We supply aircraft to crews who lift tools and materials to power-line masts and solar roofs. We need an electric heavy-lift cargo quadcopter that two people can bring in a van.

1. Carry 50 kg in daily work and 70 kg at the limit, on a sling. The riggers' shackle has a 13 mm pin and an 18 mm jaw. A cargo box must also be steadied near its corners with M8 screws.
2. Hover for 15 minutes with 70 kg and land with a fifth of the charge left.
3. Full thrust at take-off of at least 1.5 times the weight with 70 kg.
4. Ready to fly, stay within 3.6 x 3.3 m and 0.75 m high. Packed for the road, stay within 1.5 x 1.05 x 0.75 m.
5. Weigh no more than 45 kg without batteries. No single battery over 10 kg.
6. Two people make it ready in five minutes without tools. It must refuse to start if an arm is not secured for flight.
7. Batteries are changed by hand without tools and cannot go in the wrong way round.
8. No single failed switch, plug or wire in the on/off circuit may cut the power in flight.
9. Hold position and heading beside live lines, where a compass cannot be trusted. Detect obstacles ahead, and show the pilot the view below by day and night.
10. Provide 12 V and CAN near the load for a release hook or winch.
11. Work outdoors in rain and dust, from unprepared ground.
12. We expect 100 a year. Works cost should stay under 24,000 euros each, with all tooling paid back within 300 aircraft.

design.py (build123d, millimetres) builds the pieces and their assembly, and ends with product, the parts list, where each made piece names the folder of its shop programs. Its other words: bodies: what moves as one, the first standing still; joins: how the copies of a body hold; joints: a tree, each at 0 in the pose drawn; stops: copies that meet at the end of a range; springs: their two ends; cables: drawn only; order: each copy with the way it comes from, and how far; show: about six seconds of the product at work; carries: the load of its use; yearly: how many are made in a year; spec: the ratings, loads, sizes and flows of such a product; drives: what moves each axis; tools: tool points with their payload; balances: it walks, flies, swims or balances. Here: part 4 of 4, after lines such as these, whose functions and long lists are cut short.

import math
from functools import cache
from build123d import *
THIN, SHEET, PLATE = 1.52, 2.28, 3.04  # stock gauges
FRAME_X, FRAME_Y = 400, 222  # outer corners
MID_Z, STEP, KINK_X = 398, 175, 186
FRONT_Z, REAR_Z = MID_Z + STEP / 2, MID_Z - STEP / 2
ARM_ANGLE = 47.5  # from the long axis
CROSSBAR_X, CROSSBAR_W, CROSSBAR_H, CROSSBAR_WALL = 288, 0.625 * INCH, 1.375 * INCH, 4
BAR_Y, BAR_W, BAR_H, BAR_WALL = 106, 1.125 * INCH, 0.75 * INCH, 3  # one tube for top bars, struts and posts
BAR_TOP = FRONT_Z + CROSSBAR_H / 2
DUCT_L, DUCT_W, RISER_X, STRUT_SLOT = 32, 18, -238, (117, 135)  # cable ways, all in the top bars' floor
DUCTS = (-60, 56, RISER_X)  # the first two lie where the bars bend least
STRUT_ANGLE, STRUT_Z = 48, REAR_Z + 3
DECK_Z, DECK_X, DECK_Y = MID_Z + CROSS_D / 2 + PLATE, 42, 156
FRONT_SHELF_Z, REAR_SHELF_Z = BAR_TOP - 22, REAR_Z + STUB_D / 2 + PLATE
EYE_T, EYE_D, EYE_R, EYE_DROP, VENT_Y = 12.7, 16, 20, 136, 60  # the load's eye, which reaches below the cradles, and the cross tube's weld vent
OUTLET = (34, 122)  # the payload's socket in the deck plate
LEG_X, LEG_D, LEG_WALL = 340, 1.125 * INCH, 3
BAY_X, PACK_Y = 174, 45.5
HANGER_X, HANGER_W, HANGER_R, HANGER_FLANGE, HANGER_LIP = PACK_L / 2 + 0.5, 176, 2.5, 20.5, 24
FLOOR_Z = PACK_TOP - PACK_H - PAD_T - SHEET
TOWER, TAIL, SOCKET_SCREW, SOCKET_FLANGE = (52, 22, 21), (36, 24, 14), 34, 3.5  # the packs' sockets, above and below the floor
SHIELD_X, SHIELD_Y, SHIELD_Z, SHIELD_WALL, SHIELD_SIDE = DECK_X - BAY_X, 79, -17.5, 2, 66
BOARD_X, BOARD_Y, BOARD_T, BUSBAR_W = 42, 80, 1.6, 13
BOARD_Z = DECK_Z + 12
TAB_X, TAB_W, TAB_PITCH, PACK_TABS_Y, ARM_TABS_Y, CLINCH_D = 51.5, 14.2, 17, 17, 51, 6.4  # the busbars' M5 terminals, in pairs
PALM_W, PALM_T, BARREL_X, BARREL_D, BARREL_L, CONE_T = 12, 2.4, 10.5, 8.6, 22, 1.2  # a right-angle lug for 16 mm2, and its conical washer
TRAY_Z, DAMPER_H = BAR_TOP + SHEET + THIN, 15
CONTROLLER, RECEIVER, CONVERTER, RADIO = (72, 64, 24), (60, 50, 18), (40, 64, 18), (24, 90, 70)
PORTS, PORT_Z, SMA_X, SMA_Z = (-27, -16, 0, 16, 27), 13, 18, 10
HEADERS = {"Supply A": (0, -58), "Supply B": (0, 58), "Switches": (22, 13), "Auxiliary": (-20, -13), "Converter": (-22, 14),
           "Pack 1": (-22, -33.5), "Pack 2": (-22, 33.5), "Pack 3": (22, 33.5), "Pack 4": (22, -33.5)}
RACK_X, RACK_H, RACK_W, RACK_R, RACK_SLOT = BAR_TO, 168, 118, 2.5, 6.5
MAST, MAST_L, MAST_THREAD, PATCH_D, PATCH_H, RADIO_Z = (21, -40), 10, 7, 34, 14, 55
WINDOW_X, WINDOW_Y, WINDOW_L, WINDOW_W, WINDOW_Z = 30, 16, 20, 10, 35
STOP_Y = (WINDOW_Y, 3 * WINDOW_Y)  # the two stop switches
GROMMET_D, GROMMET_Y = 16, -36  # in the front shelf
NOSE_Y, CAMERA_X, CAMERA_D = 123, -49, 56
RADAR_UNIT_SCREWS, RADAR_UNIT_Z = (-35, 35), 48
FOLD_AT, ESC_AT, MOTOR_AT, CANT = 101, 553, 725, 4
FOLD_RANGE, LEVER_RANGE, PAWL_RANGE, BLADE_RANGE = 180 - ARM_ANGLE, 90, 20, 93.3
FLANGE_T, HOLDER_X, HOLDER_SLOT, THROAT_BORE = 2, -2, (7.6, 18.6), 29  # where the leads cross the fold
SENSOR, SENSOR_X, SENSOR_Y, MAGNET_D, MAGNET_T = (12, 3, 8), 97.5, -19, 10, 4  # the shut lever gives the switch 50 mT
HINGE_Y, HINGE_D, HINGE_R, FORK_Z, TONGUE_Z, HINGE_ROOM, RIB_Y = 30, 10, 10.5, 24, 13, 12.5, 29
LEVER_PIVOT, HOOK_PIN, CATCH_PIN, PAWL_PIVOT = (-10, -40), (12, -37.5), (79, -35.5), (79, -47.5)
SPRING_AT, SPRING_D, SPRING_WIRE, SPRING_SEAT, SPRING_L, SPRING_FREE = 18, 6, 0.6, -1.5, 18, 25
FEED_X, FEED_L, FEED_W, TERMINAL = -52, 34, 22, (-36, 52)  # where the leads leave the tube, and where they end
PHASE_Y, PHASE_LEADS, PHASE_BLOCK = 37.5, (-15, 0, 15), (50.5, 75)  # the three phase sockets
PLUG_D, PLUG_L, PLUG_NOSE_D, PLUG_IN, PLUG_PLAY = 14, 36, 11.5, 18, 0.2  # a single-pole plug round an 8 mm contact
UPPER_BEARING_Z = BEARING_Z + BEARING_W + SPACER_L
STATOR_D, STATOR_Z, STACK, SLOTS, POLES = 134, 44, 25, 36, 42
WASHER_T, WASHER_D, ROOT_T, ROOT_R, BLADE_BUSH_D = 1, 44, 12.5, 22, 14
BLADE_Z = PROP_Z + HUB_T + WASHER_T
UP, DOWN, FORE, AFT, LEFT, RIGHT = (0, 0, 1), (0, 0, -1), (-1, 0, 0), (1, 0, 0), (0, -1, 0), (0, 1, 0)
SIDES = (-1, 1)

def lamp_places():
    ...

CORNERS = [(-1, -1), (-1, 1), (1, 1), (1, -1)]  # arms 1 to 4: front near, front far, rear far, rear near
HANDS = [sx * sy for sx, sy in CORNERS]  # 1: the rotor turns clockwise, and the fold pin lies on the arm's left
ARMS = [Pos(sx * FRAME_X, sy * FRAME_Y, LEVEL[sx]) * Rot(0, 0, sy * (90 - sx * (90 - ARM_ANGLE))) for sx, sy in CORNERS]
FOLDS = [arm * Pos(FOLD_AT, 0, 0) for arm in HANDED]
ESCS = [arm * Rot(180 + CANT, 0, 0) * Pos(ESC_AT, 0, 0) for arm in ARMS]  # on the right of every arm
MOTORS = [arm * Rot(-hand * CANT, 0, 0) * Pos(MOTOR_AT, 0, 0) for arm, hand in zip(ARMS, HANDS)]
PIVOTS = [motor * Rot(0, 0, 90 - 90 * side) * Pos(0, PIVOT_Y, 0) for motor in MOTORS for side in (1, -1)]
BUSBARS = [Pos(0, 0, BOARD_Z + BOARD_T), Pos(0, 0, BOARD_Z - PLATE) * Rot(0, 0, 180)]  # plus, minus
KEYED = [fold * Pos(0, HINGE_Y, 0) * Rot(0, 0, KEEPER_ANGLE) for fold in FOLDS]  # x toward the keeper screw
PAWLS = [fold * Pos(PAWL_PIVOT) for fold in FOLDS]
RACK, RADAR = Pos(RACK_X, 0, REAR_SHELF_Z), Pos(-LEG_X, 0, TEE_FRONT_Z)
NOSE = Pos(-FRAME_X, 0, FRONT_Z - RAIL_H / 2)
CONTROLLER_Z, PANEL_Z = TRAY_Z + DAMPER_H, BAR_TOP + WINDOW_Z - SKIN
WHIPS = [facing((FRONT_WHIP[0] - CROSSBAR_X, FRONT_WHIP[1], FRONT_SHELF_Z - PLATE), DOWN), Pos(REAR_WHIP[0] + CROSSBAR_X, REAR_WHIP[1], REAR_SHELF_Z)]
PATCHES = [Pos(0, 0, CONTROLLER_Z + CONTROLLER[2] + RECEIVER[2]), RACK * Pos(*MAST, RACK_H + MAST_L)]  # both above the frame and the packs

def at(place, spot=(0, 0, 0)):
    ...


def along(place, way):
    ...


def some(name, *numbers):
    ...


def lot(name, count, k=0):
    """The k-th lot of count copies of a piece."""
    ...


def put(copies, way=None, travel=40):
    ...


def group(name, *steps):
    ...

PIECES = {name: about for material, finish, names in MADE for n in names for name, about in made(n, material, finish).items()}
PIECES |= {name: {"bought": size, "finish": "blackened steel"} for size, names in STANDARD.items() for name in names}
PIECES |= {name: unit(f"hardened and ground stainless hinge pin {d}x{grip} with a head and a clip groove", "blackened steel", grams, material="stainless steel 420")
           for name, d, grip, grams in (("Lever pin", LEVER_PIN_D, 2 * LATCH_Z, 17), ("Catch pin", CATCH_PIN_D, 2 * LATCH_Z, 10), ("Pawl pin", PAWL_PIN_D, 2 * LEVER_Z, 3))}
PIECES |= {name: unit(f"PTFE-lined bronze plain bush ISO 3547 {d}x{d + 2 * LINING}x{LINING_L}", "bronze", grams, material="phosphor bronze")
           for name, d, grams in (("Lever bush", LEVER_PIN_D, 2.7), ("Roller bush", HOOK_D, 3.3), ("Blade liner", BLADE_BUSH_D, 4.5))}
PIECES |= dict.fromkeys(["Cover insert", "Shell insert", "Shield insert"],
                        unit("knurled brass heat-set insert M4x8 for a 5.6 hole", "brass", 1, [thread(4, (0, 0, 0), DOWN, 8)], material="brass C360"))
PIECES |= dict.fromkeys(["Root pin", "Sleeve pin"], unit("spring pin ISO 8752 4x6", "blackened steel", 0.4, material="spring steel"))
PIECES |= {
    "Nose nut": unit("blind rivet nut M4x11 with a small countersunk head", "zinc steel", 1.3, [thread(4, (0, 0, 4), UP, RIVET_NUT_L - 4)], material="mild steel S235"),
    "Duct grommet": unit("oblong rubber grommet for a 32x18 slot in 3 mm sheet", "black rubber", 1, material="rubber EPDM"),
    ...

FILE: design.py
# Frame: TIG-welded in a jig, in this order; each entry is a copy, the way it comes from, and what it is welded to
WELDING = [
    ("Cross tube-1", None, []), ("Payload eye-1", DOWN, ["Cross tube-1"]), ("Deck plate-1", UP, ["Cross tube-1"]),
    ("Post-1", UP, ["Deck plate-1"]), ("Post-2", UP, ["Deck plate-1"]),
    ("Top bar-1", UP, ["Post-1"]), ("Top bar-2", UP, ["Post-2"]), *[(tie, UP, lot("Top bar", 2)) for tie in lot("Tie", 3)],
    ("Crossbar-1", FORE, lot("Top bar", 2)), ("Strut-1", DOWN, ["Top bar-1"]), ("Strut-2", DOWN, ["Top bar-2"]), ("Crossbar-2", AFT, lot("Strut", 2)),
    *[(f"Arm stub-{k + 1}", (sx, 0, 0), [f"Crossbar-{1 + k // 2}"]) for k, (sx, sy) in enumerate(CORNERS)],
    *[(f"Gusset-{k + 1}", UP, [f"Strut-{1 + k // 2}", "Crossbar-2", f"Arm stub-{4 - k // 2}"]) for k in range(4)],
    ("Sloping rail-1", LEFT, ["Cross tube-1"]), ("Sloping rail-2", RIGHT, ["Cross tube-1"]),
    ("Near rail-1", LEFT, ["Sloping rail-1", "Crossbar-1", "Arm stub-1"]), ("Far rail-1", RIGHT, ["Sloping rail-2", "Crossbar-1", "Arm stub-2"]),
    ("Far rail-2", RIGHT, ["Sloping rail-2", "Crossbar-2", "Arm stub-3"]), ("Near rail-2", LEFT, ["Sloping rail-1", "Crossbar-2", "Arm stub-4"]),
    ("End bar-1", FORE, ["Near rail-1", "Far rail-1", "Arm stub-1", "Arm stub-2"]), ("End bar-2", AFT, ["Near rail-2", "Far rail-2", "Arm stub-3", "Arm stub-4"]),
    ("Front shelf-1", UP, ["End bar-1", "Crossbar-1"]), ("Rear shelf-1", UP, ["Arm stub-3", "Arm stub-4"]),
    *[(lug, AFT, ["Tie-3"]) for lug in lot("Cover lug", 2)],
    ("Front leg-1", DOWN, ["Near rail-1"]), ("Front leg-2", DOWN, ["Far rail-1"]), ("Rear leg-1", DOWN, ["Far rail-2"]), ("Rear leg-2", DOWN, ["Near rail-2"]),
    *[(f"Payload boss-{k + 1}", DOWN, [f"End bar-{1 + k // 2}"]) for k in range(4)],
]
ORDER = [put(copy, way, 80) for copy, way, _ in WELDING]
JOINS = [[copy, other, "weld"] for copy, _, others in WELDING for other in others]

ORDER += [put(lot("Duct grommet", 2 * len(DUCTS)), DOWN, 10)]
ORDER += [put(lot("Nose nut", 4), DOWN, 15), put("Payload socket-1", DOWN, 20),
          *[group(f"busbar {k + 1}", put(f"Busbar-{k + 1}"), put(lot("Terminal nut", 8, k), UP, 5)) for k in range(2)],
          group("power board", put("Distribution board-1"), put("@busbar 1", UP), put("@busbar 2", DOWN)),
          group("power module", put("Board tub-1"), put("@power board", UP), put(lot("Board screw", 4), UP, 12), put(lot("Terminal hood", 2), UP, 30)),
          {**put("@power module"), "path": [[0, 0, 12], [-BAY_X, 0, 0], [0, 0, -200]]}, put(lot("Tub screw", 4), UP, 10)]
JOINS += [[bar, "Distribution board-1", "solder"] for bar in lot("Busbar", 2)] + [[hood, "Board tub-1", "glue"] for hood in lot("Terminal hood", 2)]
JOINS += [[nut, f"Busbar-{k + 1}", "press"] for k in range(2) for nut in lot("Terminal nut", 8, k)] + [["Payload socket-1", "Deck plate-1", "snap"]]

for k in range(2):  # cradles
    ORDER += [group(f"cradle {k + 1}", put(f"Cradle floor-{k + 1}"), put(lot("Hanger", 2, k), DOWN, 5), put(lot("Cradle rivet", 6, k), UP, 10),
                    put(lot("Pack pad", 2, k), UP), put(lot("Pack guide", 2, k), FORE, 20), put(lot("Guide screw", 4, 3 * k), AFT, 15),
                    put(lot("Narrow guide", 2, k), AFT, 20), put(lot("Guide screw", 4, k + 1), FORE, 15),
                    put(lot("Pack socket", 2, k), UP, 25), put(lot("Socket screw", 4, k), DOWN, 15)),
              put(f"@cradle {k + 1}", UP, 250), put(lot("Hanger screw", 3, 2 * k + 1), UP, 15)]
    JOINS += [[pad, f"Cradle floor-{k + 1}", "glue"] for pad in lot("Pack pad", 2, k)]

ORDER += [
    put(lot("Cable lug", 16), DOWN, 20), put(lot("Terminal washer", 16), DOWN, 20), put(lot("Terminal screw", 16), DOWN, 25),
    *[group(f"shield {k + 1}", put(f"Lead shield-{k + 1}"), put(lot("Shield insert", 4, k), UP, 12)) for k in range(2)],
    put("@shield 1", DOWN, 160), put("@shield 2", DOWN, 160), put(lot("Shield screw", 8), UP, 15),
    group("tray", put("Controller tray-1"), put("Converter-1", DOWN), put(some("Tray screw", 1, 2), UP, 10)),
    group("autopilot", put("Flight controller-1"), put("RTK receiver-1", UP), put("RTK antenna-1", UP), put(lot("Damper", 4), DOWN, 10),
          put("@tray", DOWN), put(some("Tray screw", 3, 4, 5, 6), DOWN, 10)),
    put("@autopilot", UP, 50), put(lot("Hanger screw", 3, 0) + lot("Hanger screw", 3, 2), UP, 15),
    group("rack", put("Avionics rack-1"), put("Standoff-1", UP), put("RTK screw-1", DOWN, 12), put("Radio-1", AFT), put(lot("Radio screw", 4), FORE, 10)),
    {**put("@rack"), "path": [[0, 0, 5], [120, 0, 0]]}, put(lot("Rack screw", 2), UP, 12), put(lot("Rack screw", 2, 1), AFT, 12), put("RTK antenna-2", UP, 12),
    put("Link antenna-1", DOWN), put("Antenna screw-1", UP, 15), put("Link antenna-2", UP), put("Antenna screw-2", DOWN, 15), put("Grommet-1", UP, 10),
    group("middle cover", put("Middle cover-1"), put(lot("Cover insert", 4, 0), DOWN, 12)),
    group("rear cover", put("Rear cover-1"), put(lot("Cover insert", 4, 2), DOWN, 12), put(["Power switch-1", *lot("Stop switch", 2)], UP, 20)),
    group("front cover", put("Front cover-1"), put(lot("Cover insert", 4, 1), DOWN, 12), put(lot("Service socket", 2), UP, 20)),
    put("@middle cover", UP, 180), put("@rear cover", UP, 220), put("@front cover", UP, 60), put(lot("Cover screw", 8) + lot("Lug screw", 4), DOWN, 220),
    group("nose", put("Nose-1"), put("Camera-1", DOWN, 100), put(lot("Camera screw", 4), UP, 12), put(lot("Lamp", 2), along(lamp_places()[0], DOWN), 25)),
    put("@nose", FORE, 140), {**put("Nose strip-1"), "path": [[0, 0, -28], [0, 260, 0]]}, put(lot("Nose screw", 4), DOWN, 20),
    group("radar shell", put("Radar shell-1"), put(lot("Shell insert", 4), AFT, 12)),
    group("radar back", put("Radar back-1"), put("Radar-1", FORE), put(lot("Radar screw", 2), AFT, 12)),
]
JOINS += [["RTK receiver-1", other, "glue"] for other in ("Flight controller-1", "RTK antenna-1")]
JOINS += [[nut, "End bar-1", "crimp"] for nut in lot("Nose nut", 4)]
# The inserts are knurled and melted in, not pressed cold
JOINS += [[insert, cover, "press"] for k, cover in enumerate(("Middle cover-1", "Front cover-1", "Rear cover-1")) for insert in lot("Cover insert", 4, k)]
JOINS += [[insert, f"Lead shield-{k + 1}", "press"] for k in range(2) for insert in lot("Shield insert", 4, k)]
JOINS += [[insert, "Radar shell-1", "press"] for insert in lot("Shell insert", 4)] + [[lamp, "Nose-1", "glue"] for lamp in lot("Lamp", 2)]
JOINS += [[switch, "Rear cover-1", "snap"] for switch in ("Power switch-1", *lot("Stop switch", 2))]
JOINS += [[socket, "Front cover-1", "snap"] for socket in lot("Service socket", 2)]

for k, side in enumerate(SIDES):  # landing gear; the front brace carries the radar
    near, far = (1, 2) if side < 0 else (4, 3)
    radar = [put("@radar back", AFT, 60), put("@radar shell", FORE, 90), put(lot("Shell screw", 4), AFT, 30)] if side < 0 else []
    ORDER += [group(f"brace {k + 1}", put(f"Leg brace-{k + 1}"), *radar, put(f"Leg tee-{near}", LEFT), put(f"Leg tee-{far}", RIGHT),
                    put(some("Brace bolt", near, far), (side, 0, 0), 50), put(some("Leg nut", 2 * near, 2 * far), (-side, 0, 0), 15)),
              put(f"@brace {k + 1}", DOWN, 140)]
ORDER += [put(lot("Skid", 2), DOWN, 70)]
for k, side in enumerate(SIDES):
    ORDER += [put(lot("Leg bolt", 2, k), (side, 0, 0), 55), put(some("Leg nut", 4 * k + 1, 4 * k + 3), (-side, 0, 0), 15)]

BODIES, JOINTS, STOPS, DRIVES, SPRINGS = {"frame": ["Cross tube-1"]}, [], [], [], []
PRESSED, UNLATCHED, STOWED = {}, {}, {}

for k, hand in enumerate(HANDS):
    n, fold, motor = k + 1, FOLDS[k], MOTORS[k]

    def one(*names):
        return [f"{name}-{n}" for name in names]

    def own(name, count):
        return lot(name, count, k)

    out, back, side, other = along(fold, AFT), along(fold, FORE), along(fold, RIGHT), along(fold, LEFT)
    over, under, up, down = along(fold, UP), along(fold, DOWN), along(motor, UP), along(motor, DOWN)
    esc_out, esc_in = along(ESCS[k], RIGHT), along(ESCS[k], LEFT)
    blades = lot("Clockwise blade" if hand > 0 else "Anticlockwise blade", 2, k // 2)
    outer, inner, washers = own("Bearing outer ring", 2), own("Bearing inner ring", 2), own("Blade washer", 4)
    pawl, hook, roller, liner, holder = one("Safety pawl", "Latch hook", "Hook roller", "Throat liner", "Lead holder")
    root, socket, tube, lever, hub, bell, shaft, saddle = one("Fold root", "Fold socket", "Arm tube", "Latch lever", "Stator hub", "Motor bell", "Motor shaft", "Motor saddle")

    BODIES[f"arm {n}"] = (one("Fold socket", "Hook pin", "Catch pin", "Arm tube", "ESC case", "ESC power stage", "ESC lid", "ESC guard", "ESC bracket", "ESC band",
                              "Motor saddle", "Twist screw", "Left fairing", "Right fairing", "Stator hub", "Stator", "Outer spacer",
                              "Hook washer", "Hook screw", "Throat liner", "Latch sensor", "Feed grommet", "Hook roller", "Catch clip")
                          + [c for name in ("Sleeve screw", "Sleeve pin", "Hinge bush", "Tube liner", "Guard screw", "Saddle cap", "Roller bush") for c in own(name, 2)]
                          + [c for name in ("Lid screw", "Band screw", "Saddle screw", "Foot screw", "Fairing screw") for c in own(name, 4)] + own("Phase plug", 3) + outer)
    BODIES[f"latch {n}"] = one("Latch lever", "Latch hook", "Pawl pin", "Pawl clip", "Pawl spring", "Latch magnet") + own("Lever screw", 2) + own("Lever bush", 2)
    BODIES[f"pawl {n}"] = [pawl]
    BODIES[f"rotor {n}"] = (one("Motor bell", "Magnet ring", "Motor shaft", "Retainer", "Retainer screw", "Blade hub", "Blade cap", "Inner spacer") + inner + washers
                            + own("Hub screw", 4) + own("Bell screw", 4) + [c for name in ("Blade bolt", "Blade nut", "Blade bush", "Wave washer") for c in own(name, 2)])
    stowed = {f"blade {n}a": 88, f"blade {n}b": -88}
    JOINTS += [
        {"name": f"latch {n}", "type": "hinge", "on": "frame", "moves": f"latch {n}", "at": at(fold, (*LEVER_PIVOT, 0)), "axis": under,
         "range": [0, LEVER_RANGE], "after": {f"pawl {n}": PAWL_RANGE}, "holds_by": one("Safety pawl", "Catch pin")},
        {"name": f"pawl {n}", "type": "hinge", "on": f"latch {n}", "moves": f"pawl {n}", "at": at(PAWLS[k]), "axis": over, "range": [0, PAWL_RANGE]},
        # The latch locks the arm open; anywhere else the disc springs' drag holds it, up to 15 degrees of tilt
        {"name": f"fold {n}", "type": "hinge", "on": "frame", "moves": f"arm {n}", "at": at(fold, (0, HINGE_Y, 0)), "axis": over, "range": [0, FOLD_RANGE],
         "after": {f"pawl {n}": PAWL_RANGE, f"latch {n}": 60, **stowed}, "holds_by": [f"Hinge bush-{2 * n}", root]},
        {"name": f"rotor {n}", "type": "hinge", "on": f"arm {n}", "moves": f"rotor {n}", "at": at(motor, (0, 0, UPPER_BEARING_Z)), "axis": up},
    ]
    STOPS += [{"joint": f"fold {n}", "at": angle, "between": [socket, root]} for angle in (0, FOLD_RANGE)]
    STOPS += [{"joint": f"latch {n}", "at": 0, "between": [lever, tube]}, {"joint": f"latch {n}", "at": LEVER_RANGE, "between": [hook, root]}]
    STOPS += [{"joint": f"pawl {n}", "at": angle, "between": [pawl, lever]} for angle in (0, PAWL_RANGE)]
    SPRINGS.append({"copy": f"Pawl spring-{n}", "from": [f"pawl {n}", at(PAWLS[k], (SPRING_AT, SPRING_SEAT, 0))],
                    "to": [f"latch {n}", at(PAWLS[k], (SPRING_AT, SPRING_SEAT + SPRING_L, 0))]})
    for j, (name, blade) in enumerate(zip(stowed, blades)):
        BODIES[name] = [blade, own("Blade liner", 2)[j]]
        JOINS.append([*BODIES[name], "glue"])
        JOINTS.append({"name": name, "type": "hinge", "on": f"rotor {n}", "moves": name, "at": at(PIVOTS[2 * k + j], (0, 0, BLADE_Z + ROOT_T / 2)), "axis": up,
                       "range": [-BLADE_RANGE, BLADE_RANGE], "holds_by": [washers[2 * j + 1], blade]})
        STOPS += [{"joint": name, "at": s * BLADE_RANGE, "between": [blade, f"Blade hub-{n}"]} for s in SIDES]
    # A rotor gives 350 N at 2050 rpm and 20 N m in loaded hover, and 610 N at 2700 rpm and 35 N m: 1.7 times the take-off weight
    DRIVES.append({"joint": f"rotor {n}", "by": one("Stator", "Magnet ring"), "rated": 26, "peak": 43, "speed": 2700 * 6, "brake": False})
    PRESSED[f"pawl {n}"] = PAWL_RANGE
    UNLATCHED[f"latch {n}"] = 60
    STOWED |= stowed

    JOINS += [[sleeve, other, how] for sleeve, other in ((root, f"Arm stub-{n}"), (socket, tube)) for how in ("clamp", "glue")]
    JOINS += [[*one(f"{name} clip", f"{name} pin"), "snap"] for name in ("Lever", "Catch", "Pawl")] + [[c, f"ESC power stage-{n}", "snap"] for c in own("Phase plug", 3)]
    JOINS += [[c, hook, "press"] for c in own("Lever bush", 2)] + [[c, roller, "press"] for c in own("Roller bush", 2)]
    JOINS += [[*one("Lock pin", "Fold pin"), "press"], [f"Latch magnet-{n}", lever, "glue"], [holder, root, "glue"], [liner, socket, "glue"],
              [f"Latch sensor-{n}", liner, "glue"], [f"Feed grommet-{n}", tube, "glue"],
              [*one("ESC power stage", "ESC case"), "glue"], [f"Stator-{n}", hub, "glue"], [f"Magnet ring-{n}", bell, "press"], [shaft, bell, "press"]]
    JOINS += [[half, tube, "clamp"] for half in one("ESC bracket", "ESC band", "Motor saddle") + own("Saddle cap", 2)]
    JOINS += [[c, root, "press"] for c in own("Root pin", 2)] + [[c, socket, "press"] for c in own("Sleeve pin", 2) + own("Hinge bush", 2)]
    # The outer rings go in with retaining compound for 175 C, which holds them when the hub is hot
    JOINS += [[c, tube, "glue"] for c in own("Tube liner", 2)] + [[c, hub, "press"] for c in outer] + [[c, shaft, "press"] for c in inner]

    ORDER += [
        group(f"root {n}", put(root), put(holder, back, 70)), put(f"@root {n}", out, 70), put(own("Root screw", 2), under, 25),
        put(f"Root pin-{2 * n - 1}", under, 10), put(f"Root pin-{2 * n}", over, 10),
        group(f"bell {n}", put(bell), put(shaft, up, 60), put(own("Bell screw", 4), down, 20), put(f"Magnet ring-{n}", down, 45)),
        group(f"motor {n}", put(hub), put([outer[0], inner[0]], down, 50), put(one("Outer spacer", "Inner spacer"), down, 45), put([outer[1], inner[1]], down),
              put(f"Stator-{n}", up), put(f"@bell {n}", up, 50), put(f"Retainer-{n}", down), put(f"Retainer screw-{n}", down, 25), put(saddle, down),
              put(own("Foot screw", 4), down, 30)),
        group(f"controller {n}", put(f"ESC case-{n}"), put(f"ESC power stage-{n}", esc_in), put(f"ESC lid-{n}", esc_in), put(own("Lid screw", 4), esc_in, 15),
              put(f"ESC guard-{n}", esc_out), put(own("Guard screw", 2), esc_out, 15)),
        group(f"roller {n}", put(roller), put(f"Roller bush-{2 * n - 1}", under, 15), put(f"Roller bush-{2 * n}", over, 15)),
        group(f"socket {n}", put(socket), put(f"Hinge bush-{2 * n - 1}", under, 15), put(f"Hinge bush-{2 * n}", over, 15), put(f"@roller {n}", other, 25),
              put(f"Hook pin-{n}", over, 45), put(one("Hook washer"), under, 10), put(one("Hook screw"), under, 15), put(liner, out, 95), put(f"Latch sensor-{n}", side, 10)),
        group(f"arm {n}", put(tube), put(f"Tube liner-{2 * n - 1}", back, 100), put(f"Tube liner-{2 * n}", out, 100), put(f"Feed grommet-{n}", esc_out, 15),
              put(f"@socket {n}", back, 90), put(own("Sleeve screw", 2), under, 25), put(f"Sleeve pin-{2 * n - 1}", under, 10), put(f"Sleeve pin-{2 * n}", over, 10),
              put(f"ESC bracket-{n}", esc_out), put(f"@controller {n}", esc_out), put(f"ESC band-{n}", esc_in), put(own("Band screw", 4), esc_in, 70),
              put(f"@motor {n}", up), put(own("Saddle cap", 2), down), put(own("Saddle screw", 4) + one("Twist screw"), down, 25),
              {**put(own("Phase plug", 3)), "path": [[28 * v for v in out], [70 * v for v in esc_out]]},
              put(f"Left fairing-{n}", along(motor, RIGHT), 80), put(f"Right fairing-{n}", along(motor, LEFT), 80),
              put(own("Fairing screw", 4)[:2], along(motor, LEFT), 45), put(own("Fairing screw", 4)[2:], along(motor, RIGHT), 45)),
        put(f"@arm {n}", out, 40), put(f"Fold pin-{n}", under, 70), put(f"Keeper screw-{n}", under, 15), put(f"Fold washer-{n}", over, 15),
        put(f"Fold nut-{n}", over, 15), put(f"Lock pin-{n}", along(KEYED[k], FORE), 16),
        group(f"hook {n}", put(hook), put(f"Lever bush-{2 * n - 1}", under, 15), put(f"Lever bush-{2 * n}", over, 15)),
        group(f"lever {n}", put(lever), put(f"@hook {n}", side, 25), put(own("Lever screw", 2), side, 15), put(f"Latch magnet-{n}", side, 10),
              put(f"Pawl spring-{n}", other, 25), put(pawl, other, 30), put(f"Pawl pin-{n}", over), put(f"Pawl clip-{n}", other, 10)),
        {**put(f"@lever {n}", other, 35), "turn": {"at": at(fold, (*LEVER_PIVOT, 0)), "axis": under, "angle": 45}},
        put(one("Lever pin", "Catch pin"), over, 50), put(one("Lever clip", "Catch clip"), other, 15),
        *[group(name, put(BODIES[name][0]), put(BODIES[name][1], up, 15)) for name in stowed],
        group(f"propeller {n}", put(f"Blade hub-{n}"), put(own("Blade bolt", 2), down, 55), put(own("Blade bush", 2), up), put(washers[::2], up),
              *[put(f"@{name}", up) for name in stowed], put(washers[1::2], up), put(own("Wave washer", 2), up), put(f"Blade cap-{n}", up), put(own("Blade nut", 2), up, 20)),
    ]
for k in range(4):
    ORDER += [put(f"@propeller {k + 1}", along(MOTORS[k], UP)), put(lot("Hub screw", 4, k), along(MOTORS[k], UP))]
    JOINS += [[f"Battery pack-{k + 1}", hanger, "snap"] for hanger in lot("Hanger", 2, k // 2)]
ORDER += [put(lot("Battery pack", 4), UP, 240)]


# Supply rails
#   Pack bus, 66.6 V (75.6 full, landing at 60, cut-off at 54), 300 A in loaded hover, 650 A at peak: four packs in parallel, each with its own fuse
#     and cut-out, through its socket and two 16 mm2 leads, whose lugs are bolted to the busbars. A pack precharges the bus and closes only when all
#     four answer on CAN within 1 V of each other, so no socket is live or mated under load. Each speed controller (200 A) has two 16 mm2 leads from
#     lugs on the busbars (75 A, 163 A for seconds) and a CAN lead from the flight controller, all unbroken through the fold to its terminals. It
#     drives its motor through three single-pole plugs and 10 mm2 leads in the rotor's wash (94 A, 203 A for seconds). All are thin-wall 200 C wire.
#     The motors have neither brake nor encoder. The frame carries no current.
#   12 V A and 12 V B, 1 A each: two fused regulators on the distribution board, each with its own lead to the flight controller, which feeds the
#     RTK receiver from either.
#   12 V auxiliary, 3 A: the converter, fed from the board through a fuse. It returns to the board and splits into four branches, each behind
#     a fuse that resets itself: the radio, and the radar and camera (which feeds both lamps), each through a supply lead and the flight controller's
#     ports; the service sockets; the payload socket. Without the radio the aircraft flies home.
#   Enable line, 5 V from the packs, which stay on while it is held low. Three paths hold it, side by side: the power switch in series with both stop
#     switches, and two transistors that the flight controller turns on, by separate leads, for as long as it is armed. So no one switch, plug or wire
#     can cut the supply in flight. Each stop switch opens the first path and grounds the gate of one transistor, so both together cut all drives; with the
#     rotors turning, the stop is the guarded one on the pilot's radio. The same leads bring each pack's CAN report to the flight controller.
#   Latch sensors, 5 V from each speed controller, which reports them on CAN: the aircraft arms only with all four levers shut.
# Leads are drawn through the frame bare or with their contacts crimped on, which then click into the housings. Each arm's three leads lie in a braided
# abrasion sleeve from the top bar to the controller, and all leads are tied at their ends; sleeves and ties are left out
POWER_D, PHASE_D, LEAD_D, CAMERA_LEAD_D, COAX_D, THIN_LEAD_D, BEND = 7, 6, 3.5, 4.5, 3, 2.5, 3.2  # the grey leads have several cores
# The thin leads lie under the power leads in the front half of a top bar, and over them in the rear half
LOOM_Z, LANE, CAN_GAP, SIDE_LANE, SIDE_GAP, RISE_X, POLE = {-1: BAR_TOP - 7.2, 1: BAR_TOP - 11}, 3.6, 3.8, 4.3, 5.5, 48, 6.5
LANE_Z, BESIDE_Y, DIP_Y, DIP_Z = {sx: z + sx * SIDE_GAP for sx, z in LOOM_Z.items()}, 86, 62, BOARD_Z + 21
LOOM = [(-LANE, 0), (LANE, 0), (0, CAN_GAP)]  # an arm's two power leads and its signal lead, seen along the bundle
RIBBON = 5.4  # from the fold on the three lie in a row, parallel to the fold pin, so that all bend alike
WAVES = [(175, 0), (223, 16)] + [(252.5 + 44 * n, -47 * (-1) ** n) for n in range(6)]  # corners of 80 mm of slack, of which the fold draws out 74
HEADER_Z, PORT_Y, PORTS_Z = BOARD_Z + BOARD_T + 14, CONTROLLER[1] / 2 - 1, CONTROLLER_Z + PORT_Z
COAX_Y, COAX_Z = RECEIVER[1] / 2 + 7, CONTROLLER_Z + CONTROLLER[2] + SMA_Z
TAIL_X, TAIL_Z = BAY_X - TAIL[0] / 2, FLOOR_Z - 9
RED, BLACK, GREY = "#b01818 plastic", "black rubber", "#606468 plastic"


def cable(d, finish, corners, body="frame", beyond=(), thickest=0):
    """A cable along corners, rounded to BEND diameters; beyond lists (body, corner) on a second body, where it bends with the thickest in its bundle."""
    stations = [(body, Vector(c)) for c in corners] + [(b, Vector(c)) for b, c in beyond]
    ways = [(b[1] - a[1]).normalized() for a, b in zip(stations, stations[1:])]
    through = [(*stations[0], ways[0])]
    for (on, corner), a, b in zip(stations[1:], ways, ways[1:]):
        half = math.radians(a.get_angle(b)) / 2
        reach = BEND * (d if on == body else max(d, thickest)) * math.tan(half)
        middle = [(on, corner + (b - a) * (reach / (2 + 2 * math.cos(half))), (a + b).normalized())] if half > 0.4 else []
        through += [(on, corner - a * reach, a), *middle, (on, corner + b * reach, b)] if half > 0.05 else [(on, corner, (a + b).normalized())]
    through.append((*stations[-1], ways[-1]))
    return {"d": d, "finish": finish, "through": [[on, [round(v, 2) for v in spot], [round(v, 4) for v in way]] for on, spot, way in through]}


def into_bar(sx, y, gap=SIDE_GAP):
    """Under a top bar and up into its front or rear half, in the lane at y, that gap ahead of the power leads."""
    x, z, knee, lane = sx * RISE_X - gap, LOOM_Z[sx] + sx * gap, 0.6 * (BEND * POWER_D + sx * gap), abs(y) - BAR_Y + SIDE_LANE
    clear, dip = sx * RISE_X - SIDE_GAP, DIP_Z - lane  # the further out its lane, the wider a lead loops
    return [(clear, math.copysign(DIP_Y - 1.5 * lane, y), dip), (clear, y, dip), (x, y, z - knee), (x + sx * knee, y, z)]


def from_port(x, y, gap=SIDE_GAP):
    """From a port of the flight controller, down past its tray and into a top bar."""
    port, beside = math.copysign(PORT_Y, y), math.copysign(BESIDE_Y, y)
    return [(x, port, PORTS_Z), (x, beside, PORTS_Z), (x, beside, BAR_TOP - 5)] + into_bar(1 if x > 0 else -1, y, gap)


def from_header(name, sx, y):
    """From a header of the distribution board into a top bar."""
    return [(*HEADERS[name], HEADER_Z), (*HEADERS[name], HEADER_Z + 20)] + into_bar(sx, y)


def barrel(sx, y, pole):
    """The mouth of the lug on the plus (1) or minus (-1) terminal of the pair at y."""
    return sx * (TAB_X + BARREL_X), y + pole * TAB_PITCH / 2, BUSBARS[pole < 0].position.Z - BARREL_L


CABLES = []
for k, (sx, sy) in enumerate(CORNERS):
    arm, esc, hand, limb = ARMS[k], ESCS[k], HANDS[k], f"arm {k + 1}"
    heading, turn = Rot(0, 0, 90 - 90 * sx), Rot(0, 0, hand * ARM_ANGLE / 2)
    if sx < 0:
        way = [Pos(-CROSSBAR_X - 8, sy * BAR_Y, LOOM_Z[sx]) * heading * turn]
    else:
        top, foot = [CROSSBAR_X - CROSSBAR_W / 2 + 1 - (z - STRUT_Z) / math.tan(math.radians(STRUT_ANGLE)) for z in (LOOM_Z[sx], REAR_Z)]
        way = [Pos(x, sy * BAR_Y, z) * Rot(0, STRUT_ANGLE / 2, 0) for x, z in ((top, LOOM_Z[sx]), (foot, REAR_Z))] + [Pos(foot + 25, sy * BAR_Y, REAR_Z) * turn]
    way += [arm * Pos(x, 0, 0) * Rot(roll, 0, 0) for x, roll in ((-90, 0), (-45, 30), (0, 60), (FOLD_AT - 60, 90))]
    for a, b in LOOM:
        y = sy * BAR_Y + sx * a
        if b:
            d, finish, start = LEAD_D, GREY, from_port(sx * PORTS[3], y, b)
        else:
            pole = sy if abs(y) < BAR_Y else -sy
            x, u, z = barrel(sx, sy * ARM_TABS_Y, pole)
            d, finish, loop = POWER_D, RED if pole > 0 else BLACK, BOARD_Z - 56 + 4 * pole * sy
            start = [(x, u, z), (x, u, loop), (sx * RISE_X, y + 2 * sy, loop), (sx * RISE_X, y, LOOM_Z[sx])]
        z = a / LANE * RIBBON
        held = [at(arm, (FOLD_AT + x, 0, z)) for x in (-35, HOLDER_X)]
        slack = [at(arm, (x, y, z)) for x, y in WAVES] + [at(esc, (*TERMINAL, -z))]
        CABLES.append(cable(d, finish, start + [at(s, (0, a, sx * b)) for s in way] + held, beyond=[(limb, spot) for spot in slack], thickest=POWER_D))
    sensor = [at(FOLDS[k], (SENSOR_X + x, SENSOR_Y + SENSOR[1], 0)) for x in (SENSOR[0] / 2 - 2, 20)]
    CABLES.append(cable(THIN_LEAD_D, GREY, sensor + [at(arm, (x, y, 16)) for x, y in ((240, -hand * 8), (270, 0), (460, 0))]
                        + [at(esc, (TERMINAL[0] - 8 + x, y, 0)) for x, y in ((-18, 12), (0, TERMINAL[1]))], limb))
    for z, angle in zip(PHASE_LEADS, (210, 230, 250)):
        coil = Vector(STATOR_D / 2 - 9, 0).rotate(Axis.Z, angle)
        CABLES.append(cable(PHASE_D, BLACK, [at(esc, (PHASE_BLOCK[1] - PLUG_IN + PLUG_L + x, PHASE_Y, z)) for x in (0, 5)]
                            + [at(MOTORS[k], (coil.X, coil.Y, h)) for h in (-z, STATOR_Z - 4)], limb))
    for finish, pole in ((RED, 1), (BLACK, -1)):
        (x, u, z), y = barrel(sx, sy * PACK_TABS_Y, pole), sy * PACK_Y + pole * POLE
        CABLES.append(cable(POWER_D, finish, [(a, b, TAIL_Z) for a, b in ((sx * TAIL_X, y), (sx * (TAIL_X - 12), y), (x + sx * 35, u), (x - sx * 6, u))]
                            + [(x, u, z - 30), (x, u, z)]))
    (x, y), wall, tail = HEADERS[f"Pack {k + 1}"], sx * (BAY_X - HANGER_X - 4.5), sy * (PACK_Y + TAIL[1] / 2 - 1.5)
    CABLES.append(cable(THIN_LEAD_D, GREY, [(sx * TAIL_X, tail, TAIL_Z + 4.5), (wall, tail, TAIL_Z + 4.5), (wall, tail, FLOOR_Z + 25), (wall, sy * 73, FLOOR_Z + SHIELD_SIDE),
                                            (wall, sy * 73, HEADER_Z + 12), (x, y, HEADER_Z + 12), (x, y, HEADER_Z)]))

INNER, OUTER, SWITCH_X, SWITCH_Z = BAR_Y - SIDE_LANE, BAR_Y + SIDE_LANE, CROSSBAR_X + WINDOW_X, PANEL_Z - 10
LENS_X, CONVERTER_Z = CAMERA_X - FRAME_X, TRAY_Z - THIN - CONVERTER[2]
RADIO_X, RADIO_AT, DROP_X = RACK_X + SHEET + 10, REAR_SHELF_Z + RADIO_Z, RISER_X - 6
(HUMP_X, _, HUMP_Z), (MAST_X, MAST_Y, MAST_Z) = [at(patch, (0, 0, 4)) for patch in PATCHES]
(FRONT_X, _, FRONT_LINK_Z), (REAR_X, REAR_Y, REAR_LINK_Z) = [at(whip, (0, 0, 10)) for whip in WHIPS]
AUX_X, AUX_Y = HEADERS["Auxiliary"]
for side, supply, lamp in zip(SIDES, ("Supply A", "Supply B"), lamp_places()):
    x, y = HEADERS[supply]
    CABLES += [
        cable(LEAD_D, GREY, [(x, y, HEADER_Z), (x, y, PORTS_Z), (x, side * PORT_Y, PORTS_Z)]),
        cable(COAX_D, BLACK, [at(NOSE, (CAMERA_X, side * y, -22)) for y in (CAMERA_D / 2, 48)] + [at(NOSE * lamp, (0, 0, z)) for z in (36, 16)]),
        # from one service socket to the other, and from the first stop switch to the power switch
        cable(COAX_D, GREY, [(side * (SWITCH_X - 6), s * (WINDOW_Y - 3), SWITCH_Z - drop) for s, drop in ((-1, 0), (-1, 11), (1, 11), (1, 0))]),
    ]
CABLES += [
    cable(LEAD_D, GREY, from_header("Switches", 1, OUTER) + [(SWITCH_X, OUTER, LANE_Z[1]), (SWITCH_X, 70, SWITCH_Z - 13), (SWITCH_X, WINDOW_Y, SWITCH_Z - 13),
                                                            (SWITCH_X, WINDOW_Y, SWITCH_Z)]),
    cable(COAX_D, GREY, [(SWITCH_X - 6, STOP_Y[k] + 3 - 6 * k, SWITCH_Z - drop) for k, drop in ((0, 0), (0, 11), (1, 11), (1, 0))]),  # between the stop switches
    cable(LEAD_D, RED, [(*HEADERS["Converter"], HEADER_Z), (2 - CONVERTER[0] / 2, HEADERS["Converter"][1], CONVERTER_Z)]),
    cable(LEAD_D, GREY, [(AUX_X + 2, AUX_Y + 4, z) for z in (HEADER_Z, CONVERTER_Z)]),  # from the converter
    cable(COAX_D, GREY, [(AUX_X + 4, AUX_Y - 1, HEADER_Z), (AUX_X + 4, AUX_Y - 1, HEADER_Z + 12), (*OUTLET, HEADER_Z + 12), (*OUTLET, DECK_Z + 10)]),  # payload
    cable(COAX_D, GREY, [(PORTS[4], PORT_Y, PORTS_Z), (PORTS[4], 58, PORTS_Z), (0, 58, COAX_Z), (0, RECEIVER[1] / 2, COAX_Z)]),  # RTK receiver
    cable(LEAD_D, GREY, from_port(PORTS[4], -INNER) + [(RADIO_X, -INNER, LANE_Z[1]), (RADIO_X, -INNER, RADIO_AT + 15), (RADIO_X, -RADIO[1] / 2, RADIO_AT + 15)]),
    cable(COAX_D, BLACK, [(SMA_X, -COAX_Y, COAX_Z), (SMA_X - 10, -BESIDE_Y, COAX_Z), (SMA_X - 10, -BESIDE_Y, BAR_TOP - 5), *into_bar(1, -OUTER),
                          (MAST_X, -OUTER, LANE_Z[1]), (MAST_X, -90, MAST_Z), (MAST_X, MAST_Y - PATCH_D / 2, MAST_Z)]),  # rear RTK antenna
    cable(COAX_D, BLACK, [(-SMA_X, COAX_Y, COAX_Z), (-SMA_X, 48, COAX_Z), (HUMP_X, 48, HUMP_Z), (HUMP_X, PATCH_D / 2, HUMP_Z)]),  # middle RTK antenna
    cable(COAX_D, BLACK, [(RADIO_X, -RADIO[1] / 2, RADIO_AT - 22), (RADIO_X, -58, RADIO_AT - 22), (REAR_X, -74, REAR_LINK_Z), (REAR_X, REAR_Y + 7, REAR_LINK_Z)]),
    cable(COAX_D, BLACK, [(RADIO_X, RADIO[1] / 2, RADIO_AT + 15), (RADIO_X, INNER, RADIO_AT + 15), (RADIO_X, INNER, LANE_Z[1]), (20, INNER, LANE_Z[1]),
                          (-30, OUTER + 5, LANE_Z[-1]), (-85, OUTER + 5, LANE_Z[-1]), (-130, OUTER, LANE_Z[-1]), (DROP_X, OUTER, LANE_Z[-1]), (DROP_X, OUTER, 450),
                          (-290, OUTER, 450), (FRONT_X, 40, 450), (FRONT_X, 22, FRONT_LINK_Z), (FRONT_X, 7, FRONT_LINK_Z)]),  # front link antenna
    cable(LEAD_D, GREY, from_port(PORTS[0], INNER) + [(DROP_X, INNER, LANE_Z[-1]), (DROP_X, INNER, 435), (-295, INNER, 435), (8 - LEG_X, 30, 400),
                                                      at(RADAR, (8, 30, RADAR_UNIT_Z + 26))]),  # radar
    cable(CAMERA_LEAD_D, GREY, from_port(PORTS[0], -INNER) + [(DROP_X, -INNER, LANE_Z[-1]), (DROP_X, -INNER, 435), (-330, -INNER, 435), (-380, 0, 435),
                                                              (LENS_X + CAMERA_D / 2, 0, 435)]),  # camera
    cable(LEAD_D, GREY, from_header("Auxiliary", -1, -OUTER) + [(DROP_X, -OUTER, LANE_Z[-1]), (DROP_X, -OUTER, 450), (-290, -OUTER, 450), (-SWITCH_X, GROMMET_Y, 450),
                                                                (-SWITCH_X, GROMMET_Y, 495), (-SWITCH_X, -WINDOW_Y - 3, SWITCH_Z - 10), (-SWITCH_X, -WINDOW_Y - 3, SWITCH_Z)]),
]

product = {
    "name": "Heavy-lift cargo quadcopter",
    "yearly": 100,
    "pieces": PIECES,
    "bodies": BODIES,
    "joins": JOINS,
    "joints": JOINTS,
    "stops": STOPS,
    "springs": SPRINGS,
    "drives": DRIVES,
    "tools": [{"on": "Payload eye-1", "at": [0, 0, MID_Z - EYE_DROP], "payload_kg": 70}],
    "balances": True,
    "cables": CABLES,
    "order": ORDER,
    "show": [{"move": {f"rotor {k + 1}": -hand * 1800 for k, hand in enumerate(HANDS)}, "seconds": 2.3},
             {"move": PRESSED, "seconds": 0.2}, {"move": STOWED | UNLATCHED, "seconds": 0.7},
             *[{"move": {f"fold {n}": angle for n in pair}, "seconds": 0.7}
               for pair, angle in (((1, 2), FOLD_RANGE), ((3, 4), FOLD_RANGE), ((3, 4), 0), ((1, 2), 0))],
             {"move": dict.fromkeys(STOWED | UNLATCHED, 0), "seconds": 0.6}, {"move": dict.fromkeys(PRESSED, 0), "seconds": 0.2}],
    "carries": [{"on": ["Payload eye-1"], "newtons": 690}],
    "spec": {"grams": 67400, "volts": 66.6, "watts": 20000},
}
